We sell welding aids from a catalogue to fabrication shops, small shipyards and training centres, and they keep asking for a way to weld both sides of a T-joint in one go. I'd like a self-propelled carriage that runs along the base plate carrying two MIG torches and lays both fillets in one pass. It must handle webs up to 280 mm tall and 6 to 30 mm thick. Torches have 17 mm necks, but some shops use up to 22 mm. Each torch needs any angle from 30 to 50°, plus 30 mm of fine adjustment across and up, good to half a millimetre, while it runs.

Welding speed is 150 to 1,200 mm/min, both ways. If it meets an obstacle it must stop by itself and end the arcs. Each torch has about 1 kg of cable hanging off it, and together the cables can tug with 50 N. Power is 24 V DC from the wire feeder, 2 A at most. One person carries it, so 17 kg is the limit, and no hand control should need over 80 N. Keep it under 420 mm along the seam so it gets close to the ends. It has to ride over 3 mm of spatter, and a chafed torch neck must not send welding current through the frame. Setting up on a new seam should take five minutes.

Plan on 300 a year. We want to sell at about €3,900, so parts and labour have to stay under €1,900. We're a machining and sheet-metal shop with two fitters. Tooling money is a few thousand euros in all, so no casting or plastic-moulding tools.

## Design

## What the joint asks of the carriage

The second torch hangs beyond the web, so the carriage wants to tip towards it. Measured from the middle of the chassis, the web-side tread ends at x = 78.5 mm and the far nozzle sits at about 260 mm, or 290 mm with the arm drawn out.

- **Hanging cables:** the far one hangs from its torch's tail, at about x = 530 mm with the arm out: 9.81 × 0.45 = 4.4 N m about the tread's edge. The near one hangs inboard and doesn't tip.
- **A 50 N tug towards the web, 300 mm up:** 15 N m.
- **The carriage itself:** the centre of mass is estimated at x = 76 mm as set and 81 mm with the arm out, so weight gives almost no help.

With the arm out, the weight adds 132 × 0.0025 = 0.3 N m. The hold-down therefore has to resist about 20 N m. If the 50 N pulls the far cable straight down instead, it makes 50 × 0.45 = 23 N m, and the total is 27 N m.

## Main choices

| Question | Taken | Alternative | Why it loses |
|---|---|---|---|
| Hold-down | Permanent magnets that swing up | Ballast | 20 / (9.81 × 0.0865) = 24 kg more, against a 17 kg limit |
| | | Electromagnet | Lets go when the supply drops, and eats into the 2 A |
| Guidance | Two rollers on the web | Clamped rail | Must be laid and aligned for every seam |
| Far torch | Folding arm over the web | Second carriage | A second drive, box and magnet, which then need synchronising |
| Motor | Upright in the control box | Lying at one end | 363 + 118 = 481 mm long, over 420 |
| Torch settings | Hand screws | Motorised slides | Four more gear motors and drivers against the cost aim |

## Holding down and letting go

Two 50 × 30 × 15 mm neodymium blocks hang 8.5 mm above the plate, centred at x = −8. Their pull is estimated at 325 N, which gives 325 × 0.0865 = 28 N m against the 20.

They pivot 22 mm to one side, so lifting them takes 325 × 0.022 = 7.2 N m, plus about 4.7 N m from a friction brake, at a lining friction of 0.4. The knob is 168 mm from the pivot: 11.9 / 0.168 = 71 N. The brake keeps the unit up, and a rubber buffer takes the closing blow. The chassis is aluminium, so it does not draw the field away from the work.

## Driving without slipping

Magnets and weight press on the tyres with 325 + 132 = 457 N. Rolling drag at 5% is 23 N, so with the cables the carriage needs about 73 N, or 1.9 N m at the axle.

- **Gear motor:** 24 V, 15 W, 180:1, 16.7 rpm and 4 N m. An 18:36 bevel pair turns the rear axle with 7.4 N m. On 52 mm wheels that is 7.4 / 0.026 = 285 N.
- **Speed:** 8.33 rpm × π × 52 = 1,361 mm/min. A Hall sensor lets the board hold the speed at the slow end.
- **Both axles driven:** on a dusty plate, at a friction of 0.3, one axle grips with only 69 N and both with 137 N. A 6.35 mm chain joins them. With half the torque it pulls 3.7 / 0.0153 = 242 N.
- **Pinion:** its tooth force at rated torque is 4 / 0.0077 = 520 N. Two 6001 bearings in the deck take it, so the gearhead sees only torque.

## Staying against the web

Each guide arm is a 12 mm square bar with a brass roller. The leading arm is set 5 mm shorter over the 252 mm between them, so the carriage steers 1.1° into the web and keeps both rollers in contact. To run the other way, the other arm has to be set shorter instead.

If every tyre scrubs on a clean plate, at a friction of 0.5, the side force is 0.5 × 457 = 229 N. I allow 150 N on one roller. Whether a hand-tight wing screw holds that is to be tested.

## Reaching over a tall web

The boom's underside is 238 mm above the plate, and the column telescopes up by 85 mm to give 323 mm. The drop tube then slides down to bring the torch back to the seam.

The arm is a 29.6 × 14.6 mm bar, pocketed from below to save overhung mass. Drawn out, about 2.1 kg at 256 mm from the hinge and 1 kg of cable at 363 mm make 9.81 × (0.54 + 0.36) = 8.8 N m, and a 50 N tug downwards adds 18 N m. The pocketed section has about 415 mm³ of modulus, so the stress is 65 MPa, against a yield of 240 MPa. A levelling screw carries the level arm, not the hinge clamp.

## Aiming two torches with one slide

Four slides share one channel section, end plate, screw and knob. That puts one extrusion die to work 1,200 times a year, which the cost aim needs. M8 screws move each slide 1.25 mm a turn. A cross saddle joins each pair.

The torch blocks have 25.5 mm slots, so 22 mm necks fit. As set, the arcs are 37 mm apart along the seam.

The brass rollers connect the frame to the web, so a chafed neck would short through the frame. Phenolic sleeves at the near post and the drop tube break that path. The near lift slide stops 3 mm above the post clamp so that it can't bridge the sleeve. With a flush sleeve at the drop tube, the far link would touch the holder when the tube is fully raised, and bridge the sleeve there. So this sleeve stands out 3 mm below the holder, and the link stops against it. A strip of glue opposite the sleeve's slit holds it in the holder, or the link could push it up while the pinch screw is slack.

## Stopping, wiring and supply

A brass plunger at each end opens a switch within 2 mm of its 8 mm stroke. That brakes travel in that direction and drops both torch relays, but the carriage can still back off. At 1,200 mm/min the remaining 6 mm lasts 0.3 s.

One six-pin plug brings the 24 V and carries the torch triggers, which have their own wide-pitch plug on the board. The front switch's leads run in clips along the wall and up through a grommet. The near torch cable arches away from the web.

## How the pieces are made

At 300 a year, with little tooling money, most pieces are milled, turned or laser-cut.

| Pieces | Material | Process and what it asks |
|---|---|---|
| Chassis, clamps, column, arm, saddles | 6061-T6 | Milled; inside corners take the cutter's radius |
| Slide bodies | 6063-T6 | Extruded, then tapped |
| Boom, column sleeve | 6063-T6 | Sawn from tube, then milled |
| Box, back, panel | DC01, 2 mm | Laser-cut, bent where needed, coated |
| Yoke | S235 | Milled; steel carries the flux |
| Axles, roller pins | C45 | Turned |
| Rollers, plungers | Brass | Turned |
| Spatter shield | Brass sheet | Laser-cut and bent |
| Sleeves | Phenolic laminate | Turned and slit |
| Tyres | NBR | Vulcanised onto turned hubs in a small mould |

Motor, gears, chain, bearings, bushes, rods, magnets, knobs, switches, torches and the warning plate are bought.

## Building and servicing it

Switches, chain shoe and magnet unit go in from below, then axles, chain, bearings and wheels. Pinion, box, motor and board follow from above. The slide pairs are built on the bench and fitted towards the end. The box's back comes off to reach the board, and the bottom cover to reach the chain.

## Check against the brief

The model doesn't yet have the changes asked for below: it still lacks the lower near mount, the full-width bumpers, the far torch's feelers and the far cable's hook.

| Target | Verdict |
|---|---|
| Web 280 mm tall | Met: 323 mm, column up |
| Web 6 to 30 mm thick | Met: at 30°, a 30 mm web asks the far torch for 50 mm out, and 15 mm more for half the fine adjustment. Boom and slide give 43 mm, and drawing in the guide arms the other 22 mm; inwards it has at least 32 mm |
| Necks 17 to 22 mm | Met: 25.5 mm slot |
| Angle 30 to 50° | Far met: 25 to 60°. Near missed at the low end: it tilts from 0 to 55°, but its pivot stops 140 mm above the plate, and with 194 mm to the nozzle and 20 mm more to the seam it reaches the root only from about 41°. At 30° the pivot must stand at 214 × 0.5 = 107 mm, and 15 mm lower for half the fine adjustment, so before release the near mount must let it down by up to 48 mm more; its room over the deck, which it must not touch, is to be checked |
| Fine adjustment 30 mm, to 0.5 mm | Travel met: 38.5 mm at the shortest slide. 0.5 mm is 0.4 of a turn, but the screw's 0.2 mm end play and the slack in nut and bushes come on top; to be measured at the nozzle |
| 150 to 1,200 mm/min | Top met at 1,361, both ways once the guide arms are reset; smooth running at 150 to be tested |
| Stops and ends the arcs | Only for an obstacle that meets a plunger's 8 mm tip, and to be tested; missed for one that passes beside it. Before release, both ends need full-width bumpers and the far torch needs feelers each way, all within the 57 mm of length still free; how a push at one end of a bumper reaches the switch without jamming is to be worked out |
| Cable load and tug | 28 N m against 20, but against 27 if the far cable is tugged straight down, which leaves almost no reserve; magnet pull to be tested, also with a wheel on 3 mm of spatter |
| 24 V, 2 A | Met in steady running: 25 W is 1.04 A; peaks to be tested |
| 17 kg | Estimated at 13.5 kg, which leaves 3.5 kg for the changes; to be weighed |
| Controls under 80 N | 71 N worked out for the magnet's lever; to be tested |
| 420 mm long | Met: 363 mm over the plungers |
| 3 mm of spatter | Clearance met on new tyres: 3.85 mm under the cover's screw heads, which tyre wear eats into, so they must be changed before losing 0.85 mm. Climbing isn't shown: a hard 3 mm step under one wheel takes 114 × 0.53 = 60 N more, 133 N in all, against 137 N of grip on a dusty plate; to be tested, with softer tyres if it slips |
| No current through the frame | Insulated at both mounts, also with the drop tube fully raised, where 3 mm of sleeve keeps its link off the holder; to be tested |
| Five-minute set-up | To be tested |
| Under €1,900 | Not costed; shared slides, hand settings and flat sheet parts serve it. Before release it must be costed, and the extrusion die and tyre mould priced against the few thousand euros for tooling |

Still open:

- With the magnets up or off steel, the carriage only just balances, and only without its cables. With the far cable on or the arm out it can lean onto its roller pins. A plate on the box's back, by the magnets' lever, therefore says that the arm stays folded back unless they hold. That brings its 2.1 kg about 300 mm inwards and the centre of mass to 81 − 2.1 × 300 / 13.5 = 34 mm, well inside the tread's edge even with the far cable on. A 50 N tug still leans it onto the pins. About them its weight holds 132 × (0.222 − 0.034) = 25 N m, but the folded far torch's cable leaves about 610 mm up, where the tug makes 31 N m and can tip it over. A hook on the column's foot must take that cable low down; that it then goes no further is to be tested.
- The front wing screw stands 4 mm behind the front plunger's tip. An obstacle that meets both leaves only 2 mm after the switch opens, so the new bumper must stand at least 8 mm ahead of the screw.
- The slides have no seals against dust. If a trial beside the arcs stiffens them, they need wipers.
- There is no holding brake, so the carriage is for level plate. Whether the shipyards need slopes is to be asked.

design.py (build123d, millimetres) builds the pieces and their assembly, and ends with product, the parts list, where each made piece names the folder of its shop programs. Part 1 of 4:

FILE: design.py
"""Dual-torch magnetic fillet welding carriage. x: across the seam, towards the web; y: along the seam; z: up."""

import math
from functools import cache

from build123d import *


# Metric threads: pitch, clearance hole, counterbore
PITCH = {3: 0.5, 4: 0.7, 5: 0.8, 6: 1, 8: 1.25, 10: 1.5}
CLEAR = {3: 3.4, 4: 4.5, 5: 5.5, 6: 6.6, 10: 10.5}
SINK = {3: 6.2, 4: 7.5, 5: 9.5}
WASHER = {4: (4.3, 9, 0.8), 5: (5.3, 10, 1), 6: (6.4, 12, 1.6), 8: (8.4, 16, 1.6)}  # ISO 7089
CLINCH = {3: (4.2, 6.3, 1.5), 6: (8.7, 11, 4)}  # self-clinching nuts: hole, body, height
LEAD_IN, RELIEF_W, RELIEF_D = 0.5, 2, {8: 6.4, 36: 34.6}  # chamfer at a fit; the groove that a thread runs out into

# Materials
ALLOY, EXTRUDED, STEEL, SHEET, STAINLESS = "aluminium 6061-T6", "aluminium 6063-T6", "mild steel S235", "steel DC01", "stainless steel 304"
TURNING, BRASS, PHENOLIC, ACETAL = "free-cutting steel 11SMnPb30", "brass C360", "phenolic laminate", "acetal (POM)"

# Chassis
DECK_W, DECK_L, DECK_Z, DECK_T = 150, 240, 62, 6
BELLY_Z, COVER_T = 6.5, 1
END_X = 52  # the end walls' outer edges, from the middle
WALL_OUT, WALL_IN = 57, 40  # the side walls
BAY_Y, ROOM_Y, FLANK_X = (51, 109), 112, 74  # wheel bays and gear room; between the outer wheels the wall is left thick
CEILING_Z, ROOM_R = 46, 6.5
WELL_X, WELL_Y = -19, (-61, 60)  # the magnet swings up into it
NOTCH_X, NOTCH_Y = 54, (-42, 20)  # in the deck, under the near torch
COVER_SCREWS = [(x, y) for x in (-46, 46) for y in (-105, 0, 105)]
WIRE_HOLE, WIRE_HOLE_D, WIRE_RECESS, GROMMET_T = (27, 91), 12, 18, 3  # for a grommet 12 x 8
WIRE_CLIPS, WIRE_Z = (-25, 25), 42.8  # on the inner wall, beside the magnet
LEAD_HOLE, LEAD_HOLE_D = (0, 105.5), 5  # takes the rear end switch's leads up behind the bevel gear

# Travel drive
WHEEL_D, WHEEL_W, WHEEL_X, HUB_D, HUB_SEAT, HUB_RECESS, TYRE_EDGE = 52, 22, 58, 44, 10, 22, 1  # the nut lies within the hub, so the tread reaches out to the shield
AXLE_Z, TYRE_IN = WHEEL_D / 2, 2  # the rubber stands back from the hub's inner face, clear of the bay's round corners
CHAIN_PITCH, CHAIN_LINKS, SPROCKET_TEETH, CHAIN_X = 6.35, 66, 15, -32.5  # roller chain 04C
CHAIN_PIN, JOINER_OUT = (2.3, 7.9), 1.2  # the joining link's pins stand out so much further, with their clip towards the outer wall
SPROCKET_R = CHAIN_PITCH / 2 / math.sin(math.pi / SPROCKET_TEETH)
CHAIN_H, CHAIN_SLACK, CHAIN_RUN = 6, 1, (CHAIN_LINKS - SPROCKET_TEETH) * CHAIN_PITCH / 2
AXLE_Y = (CHAIN_RUN - CHAIN_SLACK / 2) / 2
SHOE_L, SHOE_FLAT, SHOE_W, SHOE_Z, SHOE_SLOT, SHOE_RAMP = 90, 68, 15.5, (7, 31), (13, 7), 2.5  # the slot's depth and height: it clears the widest 04C of ISO 606 with its clip
SHOE_WING, SHOE_FLARE, SHOE_WASHER = 6, 1.5, (5.3, 15, 2)
SHOE_LIFT, SHOE_TRAVEL, SHOE_SCREWS, SHOE_SCREW_Z, INSERT = 4, 6, (-28, 28), 25, (6, 8)  # at its lowest, it leaves 0.6 of slack
SHOE_SET = 2  # above its lowest; set higher, it takes up 1.4 of wear
SHOE_SOLE = AXLE_Z - SPROCKET_R - CHAIN_H / 2 + SHOE_LIFT
AXLE_D, AXLE_SEAT, AXLE_END, AXLE_THREAD, AXLE_HALF = 14, 12.01, 8.98, 8, WHEEL_X + 21.5
AXLE_PLAY, AXLE_RELIEF = 0.1, WHEEL_X + HUB_SEAT - 0.5
BEARING_BORE, BEARING_D, BEARING_W, BEARING_SEAT = 12, 28, 8, 28.01  # ball bearing 6001 C3: its inner ring is pressed on, and its outer ring slides in an H7 seat
BEARING_X = 42.6  # its inner face; the outer ring lies between two circlips
CLIP_GROOVE, CLIP_SLOT, CLIP_T, SEAL_W, SEAL_GRIP = 29.4, 1.3, 1.2, 5, 0.2  # circlip DIN 472
CLIP_X = (BEARING_X - AXLE_PLAY - CLIP_SLOT, BEARING_X + BEARING_W)  # the two grooves' inner flanks
KEY_W, KEY_L, KEY_DEPTH, KEYWAY_TO = 3, 8, 1.8, 5.9  # parallel key DIN 6885
KEY_X = WHEEL_X + HUB_SEAT / 2 - 0.3
DRIVE_HUB, DRIVE_PIN = 22, 4
MODULE, PINION_TEETH, GEAR_TEETH, BEVEL_FACE = 1, 18, 36, 6
MOTOR_X, MOTOR_OFFSET, MOTOR_SQUARE, MOTOR_BOLTS, MOTOR_PILOT = -12, 10, 60, 49.5, 24  # 60 mm gearhead, bolt circle 70
GEARHEAD_H, MOTOR_FLANGE, MOTOR_H, MOTOR_SHAFT, MOTOR_SHAFT_L, MOTOR_FLAT, MOTOR_FLAT_L = 42, 7, 62, 8, 32, 3, 12
SPACER_T, PINION_SEAT_Z, PINION_HUB = 5, 47.5, 16  # two bearings 6001 in the deck take the pinion's tooth force off the gearhead
MOTOR_Z, SPACER_RECESS = DECK_Z + SPACER_T, BEARING_D + 0.05
MOTOR_Y, PILOT_HOLE = AXLE_Y - MOTOR_OFFSET, MOTOR_PILOT + 0.2
MOTOR_SCREWS = [(MOTOR_X + i * MOTOR_BOLTS / 2, MOTOR_Y + j * MOTOR_BOLTS / 2) for i in (-1, 1) for j in (-1, 1)]
SPROCKET_PIN, GEAR_PIN = 8, 16  # from the chain's plane and from the cones' apex
AXLE_PINS = (CHAIN_X + SPROCKET_PIN, MOTOR_X + GEAR_PIN)

# Magnet unit, about its pivot
# A lever that is let go arrives with 0.55 to 0.8 J, and the buffer stores over 1 J before the yoke reaches the land beside it.
PIVOT_X, PIVOT_Z, PIVOT_D, PIVOT_PLAY = 14, 14, 6, 0.5
MAGNET_W, MAGNET_L, MAGNET_T, MAGNET_BELOW, MAGNET_SEAT, RIB_W, RIB_H, RIB_L = 30, 50, 15, 5.5, 50.4, 2, 3, 21.5
YOKE_REACH, YOKE_BELOW, YOKE_ABOVE, YOKE_Y, YOKE_BEVEL = 37, 6.5, 17.5, (-60, 57), 4
MAGNET_X, MAGNET_TOP, MAGNET_SWING = MAGNET_W / 2 - YOKE_REACH, MAGNET_T - MAGNET_BELOW, 70
MAGNET_Y = [YOKE_Y[1] - k * (MAGNET_SEAT + RIB_W) + MAGNET_SEAT / 2 for k in (2, 1)]
STOP_PIN, STOP_D, STOP_IN, STOP_HOLE, STOP_PAST = (-4, 12.5), 6, 11.5, 5.97, 5  # an undersize reamer; the slot runs on so many degrees, well past the land
STUB_L, SHAFT_IN, SHAFT_PIN, SHAFT_D, YOKE_PIN = 12, 24, 17, 9, 3.5
BRAKE_D, FRICTION_T, THRUST_T, DISC_D, DISC_T, DISC_H, DISC_PAIRS = 13, 1, 1.5, 12.5, 0.7, 0.8, 3  # each pair is nested, and presses twice as hard as one disc
BRAKE_WEB, BRAKE_ROOM = STUB_L - 2 * FRICTION_T - THRUST_T - DISC_PAIRS * (DISC_H + DISC_T), 8.5  # the front bracket's web is that thin so far round the pivot
BRACKET_T, BRACKET_HOLE = (6, 4), (PIVOT_D + 0.05, SHAFT_D)  # front, rear
BRACKET_X, BRACKET_FOOT, BRACKET_LOW = (-13, 19), (26, 18), -7
BRACKET_SCREWS = ([(-26, -12), (12, -12)], [(-3, 13), (8, 13)])
BRACKET_Y = (YOKE_Y[0] - FRICTION_T, YOKE_Y[1] + PIVOT_PLAY)  # their inner faces
BUFFER_X, BUFFER_SIZE, BUFFER_LEDGE = -24.5, (18, 11, 3), (22.5, 12.5)  # NBR of 80 Shore A
LAND_W, LAND_H, LAND_R = 2, 1.5, 1.5  # under the yoke's outer edge: on it, the magnets are still 0.5 over the cover
BUFFER_Z = MAGNET_TOP - RIB_H - BUFFER_SIZE[2]
LEVER_Y, LEVER_T, LEVER_W, LEVER_FLATS, LEVER_R, LEVER_ARC, LEVER_L = 141, 5, 12, 7, 55, (6, 80), 108  # it leaves its hub 6 degrees off upright and bows over the plunger
BALL_D, BALL_H, BALL_TAP = 32, 29, 12  # ball knob DIN 319
SHAFT_Y, SHAFT_TAP, SHAFT_HOLE = YOKE_Y[1] - SHAFT_IN, 9, SHAFT_D + 0.4  # its inner end
SHAFT_STEP, SHAFT_FLATS, SHAFT_L = (y - SHAFT_Y for y in (BRACKET_Y[1] + BRACKET_T[1] + 2, LEVER_Y, LEVER_Y + LEVER_T - 0.2))

# End switches
PLUNGER_X, PLUNGER_Z, PLUNGER_D, PLUNGER_STROKE = -17.5, 19, 8, 8
PLUNGER_OUT = (45, 78)  # the rear one stands out beyond the clamp lever and the magnet's knob
HOUSING_L, HOUSING_D, HOUSING_FLANGE, HOUSING_SCREWS = 30, 19, (45, 20, 5), 16
HOUSING_BORE, HOUSING_DEPTH, COLLAR_T, PLUNGER_HOLE = 12.5, 22, 3, 6
# The switch's button stands 7.2 from its holes, opens it at 6.4 +/- 0.2 and bottoms at 5.1. The plunger's tail is a cam that passes under it:
# it opens the switch within 2 of its stroke and presses the button on to 5.6 in the other 6, in which the carriage comes to rest
SWITCH_L, SWITCH_T, SWITCH_HOLES, SWITCH_BUTTON, SWITCH_FREE, SWITCH_PRESSED = 18.5, 5.3, 13, 2.5, 7.2, 5.6
CAM_D, CAM_NOSE, CAM_ANGLE = PLUNGER_HOLE - 0.2, 2, 30
SWITCH_X, SWITCH_Y, SWITCH_Z = PLUNGER_X + SWITCH_BUTTON, ROOM_Y - SWITCH_T / 2, PLUNGER_Z + CAM_D / 2 + SWITCH_PRESSED
PLUNGER_TAIL = DECK_L / 2 - SWITCH_Y
SPRING_D, SPRING_WIRE, SPRING_L = 10, 0.9, HOUSING_DEPTH - COLLAR_T

# Guide arms and rollers
BLOCK_X, BLOCK_Z, BLOCK_SIZE, BLOCK_SCREWS = 52, 39, (42, 34, 19), (31, 23)
GUIDE_BAR, GUIDE_L, GUIDE_Z, GUIDE_END, GUIDE_SKEW = 12, 161, 41, 194, 5  # the leading arm is set shorter
GUIDE_Y, GUIDE_SLOT = DECK_L / 2 + GUIDE_BAR / 2 + 0.05, GUIDE_BAR + 0.2
# Only the tyres bear on the work; plates, brackets and roller pins ride higher than the belly, over spatter and weld crowns.
HEIGHT_W, HEIGHT_T, HEIGHT_WEB, HEIGHT_Z, HEIGHT_LIP, HEIGHT_TRAVEL = 28, 5.5, 4, (7.5, 66), (4, 11.5), 14
FORK_T, FORK_LOW, FORK_TOP, FORK_BACK, FORK_FRONT, FORK_W, FORK_SCREWS, FORK_SCREW_Z = 3, 7.5, 22.5, 24, 13, 55, 16, 12
FORK_SKIRT, FORK_RELIEF = 27, (5, 4)
ROLLER_D, ROLLER_T, ROLLER_PIN, PIN_HEAD, PIN_LOW, PIN_BEVEL = 38, 10, 12, 16, 6.5, 1.5
ROLLER_X = GUIDE_END + HEIGHT_WEB + FORK_BACK
PIN_SEAT, PIN_RELIEF, PIN_L = FORK_TOP - FORK_T - ROLLER_T - 0.5, FORK_TOP - 0.8, FORK_TOP + 8
WEB_T, WEB_H, WEB_Y = 12, 88, (-182, 258)  # the sample web
WEB_SKEW = math.degrees(math.atan(GUIDE_SKEW / (2 * GUIDE_Y)))

# Spatter shield
SHIELD_T, SHIELD_GAP, SHIELD_Y, SHIELD_Z, SHIELD_BEND_Z, SHIELD_LEAN = 1.5, 6, (-110, 98), 6, 20, 28
SHIELD_SCREWS, SHIELD_SCREW_Z, SHIELD_SLOT, SHIELD_WASHER = (-76, 76), 58.8, 26, (3.2, 12, 1)

# Control box
BOX_X, BOX_Y, BOX_T, BOX_FLANGE, BOX_FOOT, BOX_RELIEF, BOX_GAP = (-78, 74), (26, 110), 2, 14, 18, 1, 0.3
PANEL_Z, PANEL_SLOPE, PANEL_T = 229.5, 8, 2  # its height over the floor, at the middle of the deck
PANEL_Y, PANEL_SCREW_X, PANEL_SCREW_Y = sum(BOX_Y) / 2, (-30, 56), 34
BOX_SCREWS = [(-66, 68), (62, 48), (62, 88)]
BACK_SCREWS = [(x, z) for x in (BOX_X[0] + 9, BOX_X[1] - 9) for z in (85, 190)]
WARNING_AT, WARNING_SIZE = (-36, 135), (60, 40, 0.5)  # x and z on the back, where the magnets' lever hides it neither up nor down
SOCKET_AT, FUSE_AT = (48, 145), (88, 186)  # y and z on the outer wall
SPEED_AT, LAMP_AT, TOGGLES_AT, STOP_AT, START_AT = (-61, 1), (-53, -20), [(-26, 1), (43, 12)], (-2, -8), (-3, 26)
SOCKET_HOLE, FUSE_HOLE, POT_HOLE, LAMP_HOLE, TOGGLE_HOLE, BUTTON_HOLE = 16.2, 12.2, 7.2, 8.2, 12.2, 16.2  # GX16; M12, M7, M8 and M16 bushes
BOARD_W, BOARD_H, BOARD_T, BOARD_X, BOARD_Z, BOARD_HOLES = 46, 128, 1.6, 46, 134, (38, 120)  # beside the motor, facing the back
CARRIER_Y, CARRIER_T, CARRIER_FOOT, CARRIER_SCREWS, STANDOFF_L, STANDOFF_D = BOX_Y[0] + BOX_T, 2, (32, 80), [(30, 72), (48, 72)], 16, 4.2
BOARD_Y = CARRIER_Y + STANDOFF_L
HEADER_WALL, HEADER_FLOOR = 0.8, 2
XH = {"pitch": 2.5, "sides": (-3.4, 2.35), "end": 2.45, "height": 7, "grip": 1, "mated": 9.8}  # JST XH
MCV = {"pitch": 5.08, "sides": (-2.9, 4.35), "end": 2.54, "height": 9.2, "grip": 8.5, "mated": 18}  # Phoenix MCV 1.5, whose wide pitch keeps the torch triggers apart
HEADERS = {"panel": (-17.5, 51, 15, XH), "supply": (7, 40, 4, XH), "motor": (7, 29, 5, XH), "front end": (-6, -55.5, 2, XH), "rear end": (6, -55.5, 3, XH),
           "trigger": (4, -31, 4, MCV)}  # pin 1, the number of pins and the series: no two are alike

# Handle
HANDLE_Y, HANDLE_T, HANDLE_X, HANDLE_KNEE, HANDLE_FOOT = 19, 5, (-57, -24), 142, 32
HANDLE_SCREWS = [(-48, -2), (-33, -2)]
GRIP_X, GRIP_Z, GRIP_D, GRIP_L, GRIP_EYE = 67, 269, 26, 92, 14
GRIP_THREAD, GRIP_THREAD_L = 10, 16

# Slides: x along them, z from the back to the open face
SLIDE_L, SLIDE_W, SLIDE_T, SLIDE_FLANK, SLIDE_FLOOR, PLATE_T, SLIDE_EDGE = 120, 60, 27, 8, 7, 8, 0.8
SLIDE_AXIS, ROD_Y, ROD_D, ROD_SEAT, SLIDE_GAP = 15.5, 15, 8, 5, 1
SLIDE_IN = SLIDE_L - 2 * PLATE_T
FLANK_GROOVE = [(SLIDE_W / 2 - SLIDE_FLANK, 8.5), (27.5, 10), (27.5, 17), (SLIDE_W / 2 - SLIDE_FLANK, 18.5)]  # inside each flank, between its screws
PLATE_SCREWS = [(y, z) for y in (-26, 26) for z in (5.5, 21.5)]
SADDLE_L, SADDLE_SHIFT, SADDLE_W, SADDLE_T = (59, 45), (8.5, 12), 43.4, 20  # its cross half and its lift half
SADDLE_AXIS = SLIDE_T - SLIDE_AXIS + SLIDE_GAP / 2
SADDLE_WAIST, SADDLE_LUG, POCKET_R = 17, 13.5, 4.5  # it is cut away between the bushes of each rod
SCREW_D, JOURNAL_D, SCREW_PLAY, NUT_D, NUT_L, BUSH_D, BUSH_L, FLANGE_SEAT = 8, 5.96, 0.1, 12, 20, 10, 12, 12.5
KNOB_D, KNOB_H, KNOB_HUB, KNOB_LOBES, KNOB_BORE, KNOB_PIN, KNOB_GAP = 42, 23.5, 16, 12, 14, 6, 0.5
LIFT_HOLES = [(x, y) for x in (-18, 12) for y in (-12, 12)]
OIL_HOLES, OIL_HOLE_D = [(-11, -20), (-21, -13)], 2.5  # in the far cross slide's back
FLOOR_POCKETS, FLOOR_POCKET_W, FLOOR_LEFT = [(-49, -34), (-18, 26)], 34, 2.5  # inside it

# Near torch mount
POST_X, POST_Y, POST_D, POST_Z, POST_COLLAR, POST_PLATE, POST_SCREWS = -16, -116.5, 20, 65, (26, 14), (40, 27, 6), (30, 18)
CLAMP_D, CLAMP_H, CLAMP_EAR, CLAMP_BASE, CLAMP_SCREWS, PINCH_X = 33, 18, (29, 11), 30, [(-8, 23), (19, 23)], 22
POST_SLEEVE, POST_SLEEVE_L, SLIT = (25, 27, 3), CLAMP_H - 0.5, 2  # outside, flange, flange's height
POST_SEAT_D, POST_SEAT_Z = 24, DECK_Z + CLAMP_H + POST_SLEEVE[2]  # the post's shoulder stands on the flange, and its foot stays 3 over the deck
NEAR_CROSS = (-20, POST_Y - SLIDE_T / 2, 140)  # the middle of its back
NEAR_LIFT = (10, NEAR_CROSS[1] + 2 * SLIDE_T + SLIDE_GAP, 157)
LOWEST = POST_SEAT_Z + SLIDE_L / 2 - NEAR_LIFT[2]  # the near lift slide stops so far down, 3 over the post clamp
LIFT_PIN, LIFT_PIN_L = 4, 10  # in its floor, where it comes down on the saddle
LIFT_STOP = (NEAR_CROSS[2] + SADDLE_SHIFT[1] + SADDLE_L[1] / 2 - NEAR_LIFT[2] - LOWEST + LIFT_PIN / 2, 8)
LINK_T, LINK_W, LINK_X, LINK_SLOT_X, LOCK_R = 5, 51, (-120, 31.5), (-109, -32), 19
NEAR_PIVOT = (84, NEAR_LIFT[1] + LINK_T, NEAR_LIFT[2] - 3)
NEAR_ANGLE, NEAR_TILT, SPARE_ARC = 44, (-44, 11), (-85, 0)
JAW_L, JAW_W, JAW_SLOT, JAW_PRONG, JAW_THREAD, JAW_THREAD_L, JAW_WINDOW = 34, 38, 25.5, 20, 36, 7, 10  # takes torch necks of 16 to 25
NEAR_JAW, NEAR_NECK, JAW_BASE, VEE = 56, 37, (48, 15), 9  # heights over the link
NECK_D = 17
JAW_PITCH, PIVOT_TAP, LOCK_TAP = 1, 11.5, 11.5
VEE_Z, CAP_D, CAP_T, CAP_DEPTH, THUMB_L, THUMB_COLLAR = NEAR_NECK - NECK_D / 2 * math.sqrt(2), 44, 12, JAW_THREAD_L + 0.5, 25, 3.5
CAP_HOLES, CAP_HOLE = [(17.5, -25), (17.5, -145)], (3, 2)  # for a pin spanner: radius and angle; diameter and depth
PAD_D, PAD_T, PAD_FLOOR, PAD_POINT = 16, 4, 1.5, (4.5, 3.8)  # thrust pad on the thumb screw's grooved point

# Column and overhead arm
ARM_Y, COLUMN_X, ARM_TOP, HINGE_X, HEAD_T = 122, 94.5, 263, 167, 20
TUBE_W, TUBE_H, TUBE_WALL, TUBE_PLAY = 40, 25, 5, 0.4
BAR_W, BAR_H = TUBE_W - 2 * TUBE_WALL - TUBE_PLAY, TUBE_H - 2 * TUBE_WALL - TUBE_PLAY
HINGE_Z, SLEEVE_Z = ARM_TOP - HEAD_T / 2, (84, ARM_TOP - HEAD_T)
COLUMN_Z, BAR_Z, FOOT_Y, FOOT_SCREWS, FOOT_NOTCH = (10, 219), 68, 114.5, (17, 57), 26  # the foot, notched for the guide arm
COLUMN_SCREW_Z, COLUMN_TRAVEL, GROOVE_W, GROOVE_DEPTH = 100, 85, 7, 2
CORNER_X, CORNER_H, CORNER_SCREWS, CORNER_PLAY = (2.5, 31.5), 22, (-6, 6), 0.1
HEAD_X, HEAD_SCREWS = (-85, -15), [(x, y) for x in (8.5, 21.5) for y in (-12, 12)]
CHEEK_T, TONGUE_R, TONGUE_W, VALLEY_R, NOSE_X, NOSE_Z, LEVEL_X, KNUCKLE_X, ARM_END = 11, 10, 24, 3.1, 19.5, -2, 15, 25, 153
ARM_POCKET_X, ARM_POCKET_W, ARM_POCKET_DEPTH = (40, 148), 20, 9.5  # in the bar's underside
BRIDGE_X, BRIDGE_Z, HEAD_MARK = (7.5, 10.6, 20.1), 1.5, (-29, 10, 4, 2)  # a slot in the head's front: place, length, width, depth
TONGUE_Y = [CHEEK_T + FRICTION_T - TUBE_W / 2 + y for y in (0, TONGUE_W)]
ARM_SWING = 2 * math.degrees(math.atan2(-HEAD_X[1], HEAD_T / 2))  # folded back past its dead point, the arm lies on the head's edge
HINGE_D, HINGE_FLANGE, HINGE_FLATS, HINGE_BORE, HINGE_BUSH, CLAMP_T, CLAMP_STUD = 12, (14, 2), 10.5, (8.5, 17), (14, 10), 3, 20
HINGE_RECESS = HINGE_FLANGE[0] + 0.6
REST_HEAD, REST_SHANK = (8, -NOSE_Z), (4, 5)  # hardened rest button under the levelling screw
GIB_X, GIB_L, BAR_SHIFT = (250, 281), 6, 0.03 - TUBE_PLAY / 2  # two gib screws keep the bar against the boom's front wall
BOOM_X, BOOM_SCREW_X, BOOM_OUT, BOOM_WINDOW, BOOM_BOLTS = (243, 375), 262, 30, (304, 366, 7), (343, 365)
BOOM_Z = HINGE_Z - HEAD_T / 2 + BAR_H / 2

# Far torch mount: it is kept light, so that the carriage stands on its wheels with the magnet off
FAR_LIFT = (406, ARM_Y - TUBE_W / 2 + SLIDE_T, 244)
FAR_CROSS = (424, FAR_LIFT[1] - 2 * SLIDE_T - SLIDE_GAP, 241)
MOUNT_X, MOUNT_Z, MOUNT_T = (-71, -30, 22), (-26, 19), 8
MOUNT_POCKETS, MOUNT_FLOOR = [((-26, 18), (-11, 5)), ((-5, 5), (-22, 15))], 4  # between the screws, behind the slide
DROP_X, DROP_Y, DROP_D, DROP_WALL, DROP_Z, DROP_FLAT, DROP_SCREWS = 428, 45.5, 22, 2.5, (120, 470), (0.8, 80), (163.5, 186.5)
HOLDER_TOP, HOLDER_H, HOLDER_W, HOLDER_NOSE, HOLDER_FLANGE, HOLDER_SCREWS, HOLDER_PINCH = 250, 25, 37, 26, (72, 8), 60, -20
HOLDER_POCKET = (28, 17, 10)  # in its back
DROP_SLEEVE, DROP_SLEEVE_L, PLUG_T = (27, 33, 3), HOLDER_H + 3, 3  # it stands out below the holder and keeps the raised link off it
FAR_PIVOT = (382, DROP_Y - DROP_D / 2 + DROP_FLAT[0] - LINK_T, 131)
STRIP_W, STRIP_TOP, FAR_LINK_R = 20, 198, 28
FAR_JAW, FAR_NECK, FAR_FLOOR, FAR_LOCK, FAR_ANGLE, FAR_TILT = 44, 26, 16.5, (-12.5, 14.5), 20, (-19, 16)
FAR_SEAM, FAR_HOLE = (15, 0.5), (3, 5)  # in the far block's upper side: height and depth; diameter and depth

# Torches: from the nozzle's end
NOZZLE_D, NOZZLE_L, RING_L, INSULATOR_L = 20, 77, 15, 12
HEAD_L = NOZZLE_L + RING_L + INSULATOR_L
NEAR_REACH, NEAR_TAIL, HANDLE_BEND, BOOT_D, BOOT_L = 194, 38, 7.5, 22, 76
SWAN_R, SWAN_ARC, FAR_REACH, FAR_TAIL = 55, (24, 26), 143, (35, 11, 48)
SWAN_TOUCH = SWAN_R - NECK_D / 2 / math.sqrt(2)
SWAN_SEAT = (SWAN_TOUCH - math.sqrt(SWAN_TOUCH**2 - (JAW_L / 2) ** 2)) / 2  # its bend lies on the middle of one flank of the vee and on both ends of the other
FAR_VEE_Z = FAR_NECK - NECK_D / math.sqrt(2) - SWAN_SEAT

LOW, HIGH = (Align.CENTER, Align.CENTER, Align.MIN), (Align.CENTER, Align.CENTER, Align.MAX)
UP, DOWN, RIGHT, LEFT, REAR, FRONT = (0, 0, 1), (0, 0, -1), (1, 0, 0), (-1, 0, 0), (0, 1, 0), (0, -1, 0)
CUT = Mode.SUBTRACT


def at(point, z=UP, x=None):
    """A place whose z axis points the given way."""
    return Location(Plane(point, x_dir=x, z_dir=z))


def polar(radius, angle):
    return radius * math.cos(math.radians(angle)), radius * math.sin(math.radians(angle))


def grid(width, height):
    return [(i * width / 2, j * height / 2) for i in (-1, 1) for j in (-1, 1)]


def slab(x, y, z, mode=Mode.ADD):
    with Locations((sum(x) / 2, sum(y) / 2, sum(z) / 2)):
        Box(abs(x[1] - x[0]), abs(y[1] - y[0]), abs(z[1] - z[0]), mode=mode)


def area(x, y, radius=0, mode=Mode.ADD):
    with Locations((sum(x) / 2, sum(y) / 2)):
        if radius:
            RectangleRounded(abs(x[1] - x[0]), abs(y[1] - y[0]), radius, mode=mode)
        else:
            Rectangle(abs(x[1] - x[0]), abs(y[1] - y[0]), mode=mode)


def slot(start, end, width, mode=CUT):
    with Locations(((start[0] + end[0]) / 2, (start[1] + end[1]) / 2)):
        SlotCenterToCenter(math.dist(start, end), width, math.degrees(math.atan2(end[1] - start[1], end[0] - start[0])), mode=mode)


def arc_slot(radius, first, last, width):
    SlotArc(Edge.make_circle(radius, start_angle=first, end_angle=last), width, mode=CUT)


def rod(d, start, end, mode=Mode.ADD):
    with Locations((0, 0, (start + end) / 2)):
        Cylinder(d / 2, abs(end - start), mode=mode)


def bore(d, depth):
    rod(d, 0, -depth, CUT)


def lead_in(d, size=LEAD_IN):
    Cone(d / 2, d / 2 + size, size, align=HIGH, mode=CUT)


def tapped(m, depth):
    """A blind thread, with its tap drill going on below it."""
    bore(m, depth)
    bore(m - PITCH[m], depth + 2 * PITCH[m])


def counterbored(m, depth, sink):
    bore(CLEAR[m], depth)
    bore(SINK[m], sink)


def hexagon(flats, start, end, mode=Mode.ADD):
    with BuildSketch(Plane.XY.offset(start)) as section:
        RegularPolygon(flats / 2, 6, major_radius=False)
    extrude(section.sketch, amount=end - start, mode=mode)


def turned(*points):
    """A body of revolution about z, from (radius, z) corners."""
    with BuildSketch(Plane.XZ) as section:
        Polygon(*points, align=None)
    revolve(section.sketch, Axis.Z)


def fold(origin, onward, inward, width, t, leg, angle=90, radius=None):
    """A bend and its leg. The origin is the middle of the edge where the flat ends, on the inside."""
    r = radius or t
    way, across = Vector(*polar(1, angle)), Vector(*polar(1, angle - 90))
    inner, outer = Vector(0, r) + across * r, Vector(0, r) + across * (r + t)
    with BuildSketch(Plane(origin, x_dir=onward, z_dir=Vector(onward).cross(Vector(inward)))) as section:
        with BuildLine():
            CenterArc((0, r), r, -90, angle)
            Polyline(inner, inner + way * leg, outer + way * leg, outer)
            CenterArc((0, r), r + t, -90, angle)
            Line((0, 0), (0, -t))
        make_face()
    extrude(section.sketch, amount=width / 2, both=True)


def nearest(vertices, *points):
    return [vertices.sort_by_distance(point)[0] for point in points]


# ---------------------------------------------------------------- chassis and drive

def make_chassis():
    side, end, under = DECK_W / 2, DECK_L / 2, DECK_Z - DECK_T
    with BuildPart() as chassis:
        slab((-FLANK_X, side), (-end, end), (BELLY_Z, under))
        slab((-side, side), (-end, end), (under, DECK_Z))
        pockets = [((WALL_OUT, DECK_W), (-BAY_Y[1], BAY_Y[1]), under), ((NOTCH_X, DECK_W), NOTCH_Y, DECK_Z), ((-WALL_IN, WALL_IN), (-ROOM_Y, ROOM_Y), CEILING_Z),
                   ((WELL_X, WALL_IN), WELL_Y, under), *[((-DECK_W, -x), (s * y, s * DECK_L), under) for x, y in zip((WALL_OUT, END_X), BAY_Y) for s in (-1, 1)]]
        for x, y, top in pockets:
            with BuildSketch(Plane.XY.offset(BELLY_Z)):
                area(x, y, ROOM_R)
            extrude(amount=top - BELLY_Z, mode=CUT)
        with Locations(*[at((s * WALL_OUT, y, AXLE_Z), (s, 0, 0)) for s in (-1, 1) for y in (-AXLE_Y, AXLE_Y)]):
            bore(BEARING_SEAT, WALL_OUT - WALL_IN)
            lead_in(BEARING_SEAT)
            for x in CLIP_X:
                rod(CLIP_GROOVE, x - WALL_OUT, x + CLIP_SLOT - WALL_OUT, CUT)
        with Locations(*[at((x, y, BELLY_Z), DOWN) for x, y in COVER_SCREWS]):
            tapped(3, 7)
        for face, screws, (m, depth) in zip(BRACKET_Y, BRACKET_SCREWS, ((5, 11.5), (4, 8.5))):
            with Locations(*[at((PIVOT_X + x, face + y, CEILING_Z), DOWN) for x, y in screws]):
                tapped(m, depth)
        for width, floor in ((SHOE_WASHER[1] + 1, WALL_OUT), (CLEAR[6], WALL_IN)):
            with BuildSketch(Plane.YZ.offset(-side)):
                for y in SHOE_SCREWS:
                    slot((y, SHOE_SCREW_Z), (y, SHOE_SCREW_Z + SHOE_TRAVEL), width, Mode.ADD)
            extrude(amount=side - floor, mode=CUT)
        with Locations((0, 0, DECK_Z)):
            with Locations((MOTOR_X, AXLE_Y)):
                bore(PILOT_HOLE, DECK_Z - CEILING_Z)
                bore(BEARING_SEAT, DECK_Z - PINION_SEAT_Z)
                lead_in(BEARING_SEAT)
            with Locations(LEAD_HOLE):
                bore(LEAD_HOLE_D, DECK_Z - CEILING_Z)
                lead_in(LEAD_HOLE_D)
            with Locations(WIRE_HOLE):
                bore(WIRE_HOLE_D, GROMMET_T)
                rod(WIRE_RECESS, -GROMMET_T, CEILING_Z - DECK_Z, CUT)
            with Locations(*MOTOR_SCREWS, *CARRIER_SCREWS, *BOX_SCREWS):
                tapped(4, 8)
            with Locations(*[(POST_X + x, POST_Y + y) for x, y in CLAMP_SCREWS]):
                tapped(5, 9)
            with Locations(*HANDLE_SCREWS):
                tapped(6, 11)
        for s in (-1, 1):
            with Locations(*[at((BLOCK_X + x, s * end, BLOCK_Z + z), (0, s, 0)) for x, z in grid(*BLOCK_SCREWS)]):
                tapped(4, 12)
            with Locations(*[at((PLUNGER_X + i * HOUSING_SCREWS, s * end, PLUNGER_Z), (0, s, 0)) for i in (-1, 1)]):
                bore(5, 12)
            with Locations(at((PLUNGER_X, s * end, PLUNGER_Z), (0, s, 0))):
                bore(PLUNGER_HOLE, end - ROOM_Y)
            with Locations(*[at((SWITCH_X + i * SWITCH_HOLES / 2, s * end, SWITCH_Z), (0, s, 0)) for i in (-1, 1)]):
                bore(3, end - ROOM_Y)
        with Locations(at((PIVOT_X, end, PIVOT_Z), REAR)):
            bore(SHAFT_HOLE, end - ROOM_Y)
        with Locations(*[at((side, y, SHIELD_SCREW_Z), RIGHT) for y in SHIELD_SCREWS]):
            tapped(3, 9)
        with Locations(*[at((side, FOOT_Y, z), RIGHT) for z in FOOT_SCREWS]):
            tapped(5, 14.5)
    return chassis.part


def make_bottom_cover():
    with BuildPart() as cover:
        with BuildSketch():
            RectangleRounded(2 * END_X - 1, DECK_L - 1, 2)
            with Locations(*COVER_SCREWS):
                Circle(CLEAR[3] / 2, mode=CUT)
        extrude(amount=COVER_T)
    return cover.part


def make_axle():
    shoulder, relief, root = BEARING_X, AXLE_RELIEF, RELIEF_D[AXLE_THREAD] / 2
    half = [(AXLE_D / 2, shoulder - 0.3), (AXLE_D / 2 - 0.3, shoulder), (AXLE_SEAT / 2, shoulder), (AXLE_SEAT / 2, WHEEL_X - LEAD_IN), (AXLE_SEAT / 2 - 0.3, WHEEL_X), (AXLE_END / 2, WHEEL_X),
            (AXLE_END / 2, relief - LEAD_IN), (AXLE_END / 2 - LEAD_IN, relief), (root, relief), (root, relief + RELIEF_W), (AXLE_THREAD / 2, relief + RELIEF_W),
            (AXLE_THREAD / 2, AXLE_HALF - 0.8), (root, AXLE_HALF), (0, AXLE_HALF)]
    with BuildPart() as axle:
        turned(*[(r, -z) for r, z in reversed(half)], *half)
        with BuildSketch(Plane.YZ.offset(AXLE_END / 2 - KEY_DEPTH)):
            with Locations((0, -KEY_X), (0, KEY_X)):
                SlotOverall(KEY_L, KEY_W, 90)
        extrude(amount=KEY_W, mode=CUT)
        with Locations(*[at((AXLE_D / 2, 0, z), RIGHT) for z in AXLE_PINS]):
            bore(DRIVE_PIN, AXLE_D)
    return axle.part


def make_wheel_hub():
    seat, rim, recess = round(AXLE_END) / 2, HUB_D / 2, HUB_RECESS / 2
    with BuildPart() as hub:
        turned((seat + 0.3, 0), (rim - LEAD_IN, 0), (rim, LEAD_IN), (rim, WHEEL_W - LEAD_IN), (rim - LEAD_IN, WHEEL_W), (recess + LEAD_IN, WHEEL_W), (recess, WHEEL_W - LEAD_IN),
               (recess, HUB_SEAT), (seat, HUB_SEAT), (seat, 0.3))
        slab((0, KEYWAY_TO), (-KEY_W / 2, KEY_W / 2), (0, HUB_SEAT), CUT)
    return hub.part


def make_tyre():
    with BuildPart() as tyre:
        rod(WHEEL_D, TYRE_IN, WHEEL_W - LEAD_IN)
        fillet(tyre.edges().filter_by(GeomType.CIRCLE), TYRE_EDGE)
        rod(HUB_D, 0, WHEEL_W, CUT)
    return tyre.part


def make_chain_shoe():
    """It lifts the chain's lower run clear of the cover and takes up its slack; its inner wall keeps the chain from the magnets, and leads it in at both ends."""
    half, flat, wing = SHOE_L / 2, SHOE_FLAT / 2, SHOE_L / 2 + SHOE_WING
    with BuildPart() as shoe:
        slab((0, SHOE_W), (-half, half), SHOE_Z)
        with BuildSketch(Plane.YZ):
            top, low = SHOE_SOLE + SHOE_SLOT[1], SHOE_SOLE - SHOE_RAMP
            Polygon((-half, low), (-flat, SHOE_SOLE), (flat, SHOE_SOLE), (half, low), (half, top), (-half, top), align=None)
        extrude(amount=SHOE_SLOT[0], mode=CUT)
        slab((SHOE_SLOT[0], SHOE_W), (-wing, wing), SHOE_Z)
        chamfer([edge for edge in shoe.edges().filter_by(Axis.Z) if abs(edge.center().Y) > wing - 0.01 and edge.center().X < SHOE_W - 0.01], SHOE_FLARE)
        with Locations(*[at((0, y, SHOE_SCREW_Z), LEFT) for y in SHOE_SCREWS]):
            bore(INSERT[0], SHOE_W)
    return shoe.part


def make_motor_spacer():
    """It sits on the upper bearing, holds both down, and centres the gearhead's pilot."""
    with BuildPart() as spacer:
        with BuildSketch():
            with Locations((0, -MOTOR_OFFSET)):
                RectangleRounded(MOTOR_SQUARE, MOTOR_SQUARE, 5)
                with Locations(*grid(MOTOR_BOLTS, MOTOR_BOLTS)):
                    Circle(CLEAR[4] / 2, mode=CUT)
            Circle(PILOT_HOLE / 2, mode=CUT)
        extrude(amount=SPACER_T)
        rod(SPACER_RECESS, 0, PINION_SEAT_Z + 2 * BEARING_W - DECK_Z, CUT)
        with Locations((0, 0, SPACER_T)):
            lead_in(PILOT_HOLE)
    return spacer.part


def make_yoke():
    """The magnets lie between low ribs, one north down and one south down; the wide front rib lands on the buffer."""
    with BuildPart() as yoke:
        with BuildSketch(Plane.XZ.offset(-YOKE_Y[1])) as section:
            area((-YOKE_REACH, YOKE_BELOW), (-YOKE_BELOW, YOKE_ABOVE))
            area((-YOKE_REACH, MAGNET_W - YOKE_REACH), (-YOKE_BELOW, MAGNET_TOP), mode=CUT)
            chamfer(nearest(section.vertices(), (YOKE_BELOW, -YOKE_BELOW)), YOKE_BEVEL)
        extrude(amount=YOKE_Y[1] - YOKE_Y[0])
        with BuildSketch(Plane.XY.offset(MAGNET_TOP)):
            area((-YOKE_REACH, RIB_L - YOKE_REACH), YOKE_Y)
            with Locations(*[(MAGNET_X, y) for y in MAGNET_Y]):
                Rectangle(MAGNET_W, MAGNET_SEAT, mode=CUT)
        extrude(amount=-RIB_H)
        with Locations(at((0, YOKE_Y[1], 0), REAR)):
            bore(SHAFT_D, SHAFT_IN + 1)
            lead_in(SHAFT_D)
        with Locations(at((STOP_PIN[0], YOKE_Y[1], STOP_PIN[1]), REAR)):
            bore(STOP_HOLE, STOP_IN + 1)
        with Locations(at((0, YOKE_Y[0], 0), FRONT)):
            tapped(5, 11.5)
        with Locations(at((0, YOKE_Y[1] - SHAFT_PIN, -YOKE_BELOW), DOWN)):
            bore(YOKE_PIN, YOKE_BELOW + YOKE_ABOVE)
    return yoke.part


def make_front_bracket():
    """It hangs from the ceiling; the brake's washers grip its web, and its ledge carries the buffer and the land that backs it up."""
    top, width, t, land = CEILING_Z - PIVOT_Z, (-YOKE_REACH, BRACKET_X[1]), BRACKET_T[0], LAND_W - YOKE_REACH
    with BuildPart() as bracket:
        slab(width, (-t, 0), (BRACKET_LOW, top))
        slab(width, (-BRACKET_FOOT[0], -t), (top - t, top))
        with BuildSketch(Plane.XZ):
            area((width[0], width[0] + BUFFER_LEDGE[0]), (BRACKET_LOW, BUFFER_Z + LAND_H))
            area((land, 0), (BUFFER_Z, top), LAND_R, CUT)
        extrude(amount=-BUFFER_LEDGE[1])
        with BuildSketch(Plane.XZ.offset(t)):
            area((-BRAKE_ROOM, top), (-top, BRAKE_ROOM), BRAKE_ROOM)
        extrude(amount=BRAKE_WEB - t, mode=CUT)
        with Locations(at((0, 0, 0), REAR)):
            bore(BRACKET_HOLE[0], t)
        with Locations(*[(x, y, top) for x, y in BRACKET_SCREWS[0]]):
            bore(CLEAR[5], t)
    return bracket.part


def make_rear_bracket():
    """It hangs from the ceiling; its slot stops the raised magnets, and the pin touches nothing on the way down."""
    top, (left, right), t = CEILING_Z - PIVOT_Z, BRACKET_X, BRACKET_T[1]
    radius, flat = math.hypot(*STOP_PIN), math.degrees(math.atan2(STOP_PIN[1], STOP_PIN[0]))
    play = math.degrees(0.18 / radius)
    with BuildPart() as bracket:
        with BuildSketch(Plane.XZ) as web:
            Polygon((left, top - 2 * t), (left, 2), (BRACKET_LOW, BRACKET_LOW), (right, BRACKET_LOW), (right, top - 2 * t), align=None)
            fillet(web.vertices().sort_by(Axis.Y)[:3], 4)
            Circle(BRACKET_HOLE[1] / 2, mode=CUT)
            arc_slot(radius, flat - MAGNET_SWING + play, flat + STOP_PAST - play, STOP_D + 0.4)
        extrude(amount=-t)
        fold(((left + right) / 2, t, top - 2 * t), UP, REAR, right - left, t, BRACKET_FOOT[1] - 2 * t)
        with Locations(*[(x, y, top) for x, y in BRACKET_SCREWS[1]]):
            bore(CLEAR[4], t)
    return bracket.part


def make_buffer():
    with BuildPart() as buffer:
        with BuildSketch():
            RectangleRounded(*BUFFER_SIZE[:2], 1)
        extrude(amount=BUFFER_SIZE[2])
    return buffer.part


def make_magnet_shaft():
    tip, body = SHAFT_D / 2 - 0.02, SHAFT_D / 2
    with BuildPart() as shaft:
        turned((0, 0), (tip - LEAD_IN, 0), (tip, LEAD_IN), (tip, SHAFT_STEP), (body, SHAFT_STEP), (body, SHAFT_L - 0.3), (body - 0.3, SHAFT_L), (0, SHAFT_L))
        with PolarLocations(0, 4):
            slab((LEVER_FLATS / 2, SHAFT_D), (-SHAFT_D, SHAFT_D), (SHAFT_FLATS, SHAFT_L), CUT)
        with Locations((0, 0, SHAFT_L)):
            tapped(4, SHAFT_TAP)
        with Locations(at((0, SHAFT_D / 2, SHAFT_IN - SHAFT_PIN), REAR)):
            bore(YOKE_PIN, SHAFT_D)
    return shaft.part


def lever_line():
    """The bow's centre, the bow's end and the knob's place; x points away from the web and y is up."""
    centre = Vector(*polar(LEVER_R, -LEVER_ARC[0]))
    knee = centre + Vector(*polar(LEVER_R, 180 - sum(LEVER_ARC)))
    return centre, knee, knee + Vector(*polar(LEVER_L, 90 - sum(LEVER_ARC)))


def make_release_lever():
    centre, knee, knob = lever_line()
    with BuildPart() as lever:
        with BuildSketch() as outline:
            with BuildLine():
                CenterArc(centre, LEVER_R, 180 - LEVER_ARC[0], -LEVER_ARC[1])
                Line(knee, knob)
                offset(amount=LEVER_W / 2)
            make_face()
            with Locations((0, 0), knob):
                Circle(9)
            fillet([v for v in outline.vertices() if min(abs((Vector(v) - eye).length - 9) for eye in (Vector(), knob)) < 0.01 and abs(v.Y) > 0.01 and abs(v.Y - knob.Y) > 0.01], 5)
            with Locations(knob):
                Circle(CLEAR[6] / 2, mode=CUT)
        extrude(amount=LEVER_T)
        with BuildSketch():
            Circle(SHAFT_D / 2 + 0.1)
            Rectangle(LEVER_FLATS + 0.15, LEVER_FLATS + 0.15, mode=Mode.INTERSECT)
        extrude(amount=LEVER_T, mode=CUT)
    return lever.part


def make_shield():
    inside, top = DECK_W / 2 + SHIELD_GAP, DECK_Z
    with BuildPart() as shield:
        with BuildSketch(Plane.YZ.offset(inside)):
            area(SHIELD_Y, (SHIELD_Z, top), 2)
            area(NOTCH_Y, (SHIELD_BEND_Z, top), mode=CUT)
            for y, s in zip(NOTCH_Y, (1, -1)):
                slot((y + s, SHIELD_BEND_Z - 1.5), (y + s, top), 2)
            for y in SHIELD_SCREWS:
                slot((y, SHIELD_SCREW_Z), (y, SHIELD_SCREW_Z - SHIELD_SLOT), CLEAR[3])
        extrude(amount=SHIELD_T)
        leg = (top - SHIELD_BEND_Z - 4) / math.cos(math.radians(SHIELD_LEAN))
        fold((inside, sum(NOTCH_Y) / 2, SHIELD_BEND_Z), UP, LEFT, NOTCH_Y[1] - NOTCH_Y[0] - 4, SHIELD_T, leg, SHIELD_LEAN)
    return shield.part


def make_plunger_housing():
    length, width, thick = HOUSING_FLANGE
    with BuildPart() as housing:
        with BuildSketch():
            SlotOverall(length, width)
            with Locations((-HOUSING_SCREWS, 0), (HOUSING_SCREWS, 0)):
                Circle(CLEAR[5] / 2, mode=CUT)
        extrude(amount=thick)
        turned((0, thick), (HOUSING_D / 2, thick), (HOUSING_D / 2, HOUSING_L - 0.8), (HOUSING_D / 2 - 0.8, HOUSING_L), (0, HOUSING_L))
        with Locations(at((0, 0, 0), DOWN)):
            bore(PLUNGER_D, HOUSING_L)
            bore(HOUSING_BORE, HOUSING_DEPTH)
            lead_in(HOUSING_BORE)
    return housing.part


def plunger(out):
    tip, collar, guide, tail, nose = PLUNGER_D / 2 - 0.03, HOUSING_BORE / 2 - 0.35, 3.85, CAM_D / 2, CAM_NOSE / 2
    ramp = (tail - nose) / math.tan(math.radians(CAM_ANGLE))
    with BuildPart() as pin:
        turned((0, -PLUNGER_TAIL), (nose, -PLUNGER_TAIL), (tail, ramp - PLUNGER_TAIL), (tail, PLUNGER_STROKE), (guide, PLUNGER_STROKE), (guide, SPRING_L), (collar, SPRING_L),
               (collar, HOUSING_DEPTH), (tip, HOUSING_DEPTH), (tip, out - 1), (tip - 1, out), (0, out))
    return pin.part


def make_plunger():
    return plunger(PLUNGER_OUT[0])


def make_rear_plunger():
    return plunger(PLUNGER_OUT[1])


def make_plunger_spring():
    with BuildPart() as spring:
        rod(SPRING_D, 0, SPRING_L)
        rod(SPRING_D - 2 * SPRING_WIRE, 0, SPRING_L, CUT)
    return spring.part


# ---------------------------------------------------------------- guide arms

def make_guide_block():
    width, height, thick = BLOCK_SIZE
    middle, half = GUIDE_Z - BLOCK_Z, GUIDE_SLOT / 2
    with BuildPart() as block:
        with BuildSketch():
            RectangleRounded(width, height, 1)
        extrude(amount=thick)
        slab((-width, width), (middle - half, middle + half), (0, 2 * half), CUT)
        with Locations((0, 0, thick)):
            bore(5, thick - 2 * half)
            with Locations(*grid(*BLOCK_SCREWS)):
                counterbored(4, thick, 4.5)
    return block.part


def make_guide_arm():
    with BuildPart() as arm:
        Box(GUIDE_BAR, GUIDE_BAR, GUIDE_L, align=HIGH)
        tapped(5, 13)
    return arm.part


def make_height_plate():
    """It is screwed fast to the arm's end; the roller bracket is set in its two slots, from the carriage's side."""
    low, top = (z - GUIDE_Z for z in HEIGHT_Z)
    half, lip, lowest, play = HEIGHT_W / 2, top - HEIGHT_LIP[0], FORK_SCREW_Z - GUIDE_Z, (CLEAR[4] - 4) / 2
    with BuildPart() as plate:
        with BuildSketch() as outline:
            area((-half, half), (low, top))
            fillet(outline.vertices().group_by(Axis.Y)[0], 4)
            Circle(CLEAR[5] / 2, mode=CUT)
            for x in (-FORK_SCREWS / 2, FORK_SCREWS / 2):
                slot((x, lowest + play), (x, lowest + HEIGHT_TRAVEL - play), CLEAR[4])
        extrude(amount=HEIGHT_T)
        slab((-half, half), (lip, top), (HEIGHT_T, HEIGHT_LIP[1]))
        slab((-half, half), (-GUIDE_SLOT / 2, GUIDE_SLOT / 2), (HEIGHT_WEB, HEIGHT_T), CUT)
    return plate.part


def make_roller_bracket():
    bend, under = 2 * FORK_T, FORK_TOP - FORK_T
    back, side, leg = bend - FORK_BACK, FORK_W / 2 - bend, FORK_TOP - bend - FORK_LOW
    with BuildPart() as bracket:
        with BuildSketch(Plane.XY.offset(under)) as top:
            area((back, FORK_FRONT), (-side, side))
            fillet(top.vertices().group_by(Axis.X)[-1], 2)
            Circle(4.1, mode=CUT)
            for s in (-1, 1):
                area((back, back + FORK_RELIEF[0]), (s * HEIGHT_W / 2, s * (HEIGHT_W / 2 + FORK_RELIEF[1])), mode=CUT)
        extrude(amount=FORK_T)
        fold((back, 0, under), LEFT, DOWN, HEIGHT_W, FORK_T, leg)
        for s in (-1, 1):
            fold((back + FORK_SKIRT / 2, s * side, under), (0, s, 0), DOWN, FORK_SKIRT, FORK_T, leg)
        with Locations(*[at((-FORK_BACK, s * FORK_SCREWS / 2, FORK_SCREW_Z), LEFT) for s in (-1, 1)]):
            bore(4, FORK_T)
    return bracket.part


def make_roller():
    hole, rim = ROLLER_PIN / 2, ROLLER_D / 2
    with BuildPart() as roller:
        turned((hole + LEAD_IN, 0), (rim - 1, 0), (rim, 1), (rim, ROLLER_T - 1), (rim - 1, ROLLER_T), (hole + LEAD_IN, ROLLER_T), (hole, ROLLER_T - LEAD_IN), (hole, LEAD_IN))
    return roller.part

def make_roller_pin():
    under, journal, root = FORK_TOP - FORK_T, ROLLER_PIN / 2 - 0.03, RELIEF_D[8] / 2
    with BuildPart() as pin:
        turned((0, PIN_LOW), (PIN_HEAD / 2 - 2 * PIN_BEVEL, PIN_LOW), (PIN_HEAD / 2, PIN_LOW + PIN_BEVEL), (PIN_HEAD / 2, PIN_SEAT), (journal, PIN_SEAT), (journal, under), (4, under), (4, PIN_RELIEF),
               (root, PIN_RELIEF), (root, PIN_RELIEF + RELIEF_W), (4, PIN_RELIEF + RELIEF_W), (4, PIN_L - 0.8), (root, PIN_L), (0, PIN_L))
    return pin.part


# ---------------------------------------------------------------- control box and handle

def roof(x, below=0):
    """The height at x of a plane that lies so far below the panel's underside."""
    slope = math.radians(PANEL_SLOPE)
    return PANEL_Z + x * math.tan(slope) - (PANEL_T + below) / math.cos(slope)


PANEL = Plane((0, PANEL_Y, PANEL_Z), x_dir=(polar(1, PANEL_SLOPE)[0], 0, polar(1, PANEL_SLOPE)[1]), z_dir=(polar(1, 90 + PANEL_SLOPE)[0], 0, polar(1, 90 + PANEL_SLOPE)[1]))


def panel_flange(x, y, inward):
    """A flange under the panel, from the wall whose inside is at y."""
    middle = sum(x) / 2
    fold((middle, y, roof(middle, 2 * BOX_T)), PANEL.z_dir, inward, (x[1] - x[0]) / PANEL.x_dir.X, BOX_T, BOX_FLANGE - 2 * BOX_T)


def flange_seat(x):
    """The notch in a wall's top edge from which that flange is bent."""
    middle = sum(x) / 2
    with Locations(Pos(middle, roof(middle, 2 * BOX_T)) * Rot(0, 0, PANEL_SLOPE)):
        Rectangle((x[1] - x[0]) / PANEL.x_dir.X + 2 * BOX_RELIEF, BOX_FLANGE, align=(Align.CENTER, Align.MIN), mode=CUT)


def make_box():
    """Its walls run from the deck to the panel and meet at the corners; only the bends' narrow reliefs stay open."""
    bend, front, back = 2 * BOX_T, BOX_Y[0], BOX_Y[1] - BOX_T
    left, right, low = BOX_X[0] + BOX_T + BOX_GAP, BOX_X[1] - BOX_T - BOX_GAP, DECK_Z + bend
    lip, foot = (BOX_X[0] + 2 * bend, BOX_X[1] - 2 * bend), (front + 2 * bend, back - 2 * bend)
    with BuildPart() as box:
        with BuildSketch(Plane.XZ.offset(-front)):
            Polygon((left, DECK_Z), (right, DECK_Z), (right, roof(right)), (left, roof(left)), align=None)
            flange_seat(lip)
        extrude(amount=-BOX_T)
        panel_flange(lip, front + BOX_T, REAR)
        for outside, s in zip(BOX_X, (-1, 1)):
            inside, top = outside - s * BOX_T, min(roof(outside), roof(outside - s * BOX_T))
            corner, rear = (low + BOX_RELIEF, top - 2 * bend), roof(outside - s * BOX_FLANGE, 2 * bend)
            with BuildSketch(Plane.YZ.offset(inside)):
                area((front + BOX_T + BOX_GAP, back), (DECK_Z, top))
                area((foot[0] - BOX_RELIEF, foot[1] + BOX_RELIEF), (DECK_Z, low), mode=CUT)
                area((back - bend, back), (DECK_Z, rear + BOX_RELIEF), mode=CUT)
            extrude(amount=s * BOX_T)
            slab((outside - s * bend, outside), (front, front + bend), (corner[0] - BOX_RELIEF, corner[1] + BOX_RELIEF), CUT)
            fold((outside - s * bend, front + BOX_T, sum(corner) / 2), (s, 0, 0), REAR, corner[1] - corner[0], BOX_T, 1)
            fold((inside, sum(foot) / 2, low), DOWN, (-s, 0, 0), foot[1] - foot[0], BOX_T, BOX_FOOT - bend)
            fold((inside, back - bend, (DECK_Z + rear) / 2), REAR, (-s, 0, 0), rear - DECK_Z, BOX_T, BOX_FLANGE - bend)
        with Locations(*[(x, y, DECK_Z + BOX_T) for x, y in BOX_SCREWS]):
            bore(CLEAR[4], BOX_T)
        with Locations(*[at((x, back, z), REAR) for x, z in BACK_SCREWS], *[PANEL.location * Pos(x, -PANEL_SCREW_Y, -PANEL_T) for x in PANEL_SCREW_X]):
            bore(CLINCH[3][0], BOX_T)
        for (y, z), d in ((SOCKET_AT, SOCKET_HOLE), (FUSE_AT, FUSE_HOLE)):
            with Locations(at((BOX_X[0], y, z), LEFT)):
                bore(d, BOX_T)
    return box.part


def make_box_back():
    (left, right), inside = BOX_X, BOX_Y[1] - BOX_T
    with BuildPart() as back:
        with BuildSketch(Plane.XZ.offset(-inside)):
            Polygon((left, DECK_Z), (right, DECK_Z), (right, roof(right)), (left, roof(left)), align=None)
            for x in PANEL_SCREW_X:
                flange_seat((x - 10, x + 10))
            with Locations(*BACK_SCREWS):
                Circle(CLEAR[3] / 2, mode=CUT)
        extrude(amount=-BOX_T)
        for x in PANEL_SCREW_X:
            panel_flange((x - 10, x + 10), inside, FRONT)
        with Locations(*[PANEL.location * Pos(x, PANEL_SCREW_Y, -PANEL_T) for x in PANEL_SCREW_X]):
            bore(CLINCH[3][0], BOX_T)
    return back.part


def make_panel():
    holes = [([SPEED_AT], POT_HOLE), ([LAMP_AT], LAMP_HOLE), (TOGGLES_AT, TOGGLE_HOLE), ([STOP_AT, START_AT], BUTTON_HOLE), ([(x, s * PANEL_SCREW_Y) for x in PANEL_SCREW_X for s in (-1, 1)], CLEAR[3])]
    with BuildPart() as panel:
        with BuildSketch():
            area([x / PANEL.x_dir.X for x in BOX_X], [y - PANEL_Y for y in BOX_Y], 2)
            for places, d in holes:
                with Locations(*places):
                    Circle(d / 2, mode=CUT)
        extrude(amount=-PANEL_T)
    return panel.part


def make_board():
    with BuildPart() as board:
        with BuildSketch():
            Rectangle(BOARD_W, BOARD_H)
            with Locations(*grid(*BOARD_HOLES)):
                Circle(1.6, mode=CUT)
        extrude(amount=BOARD_T)
    return board.part


def make_board_carrier():
    """Its web lies against the box's front wall, which takes the push of the plugs."""
    bend, left, inside = 2 * CARRIER_T, BOARD_X - BOARD_W / 2, CARRIER_Y + CARRIER_T
    with BuildPart() as carrier:
        with BuildSketch(Plane.XZ.offset(-CARRIER_Y)) as web:
            area((left, left + BOARD_W), (DECK_Z + bend, BOARD_Z + BOARD_H / 2 + 4))
            fillet(web.vertices().group_by(Axis.Y)[-1], 3)
            with Locations(*[(BOARD_X + u, BOARD_Z + v) for u, v in grid(*BOARD_HOLES)]):
                Circle(STANDOFF_D / 2, mode=CUT)
        extrude(amount=-CARRIER_T)
        fold((left + CARRIER_FOOT[0] / 2, inside, DECK_Z + bend), DOWN, REAR, CARRIER_FOOT[0], CARRIER_T, CARRIER_FOOT[1] - inside - CARRIER_T)
        with Locations(*[(x, y, DECK_Z + CARRIER_T) for x, y in CARRIER_SCREWS]):
            bore(CLEAR[4], CARRIER_T)
    return carrier.part


def make_handle_arm():
    (left, right), radius = HANDLE_X, 6
    low, lean = DECK_Z + HANDLE_T + radius, math.degrees(math.atan2(GRIP_Z - HANDLE_KNEE, GRIP_X - (left + right) / 2))
    across = polar(GRIP_EYE, lean + 90)
    with BuildPart() as arm:
        with BuildSketch(Plane.XZ.offset(-HANDLE_Y)) as outline:
            knees = (left, HANDLE_KNEE + 5), (right, HANDLE_KNEE - 5)
            Polygon((left, low), (right, low), knees[1], (GRIP_X - across[0], GRIP_Z - across[1]), (GRIP_X + across[0], GRIP_Z + across[1]), knees[0], align=None)
            fillet(nearest(outline.vertices(), *knees), 30)
            with Locations((GRIP_X, GRIP_Z)):
                Circle(GRIP_EYE)
                Circle(CLEAR[GRIP_THREAD] / 2, mode=CUT)
        extrude(amount=-HANDLE_T)
        fold(((left + right) / 2, HANDLE_Y, low), DOWN, FRONT, right - left, HANDLE_T, HANDLE_FOOT - radius, radius=radius)
        with Locations(*[(x, y, DECK_Z + HANDLE_T) for x, y in HANDLE_SCREWS]):
            bore(CLEAR[6], HANDLE_T)
    return arm.part
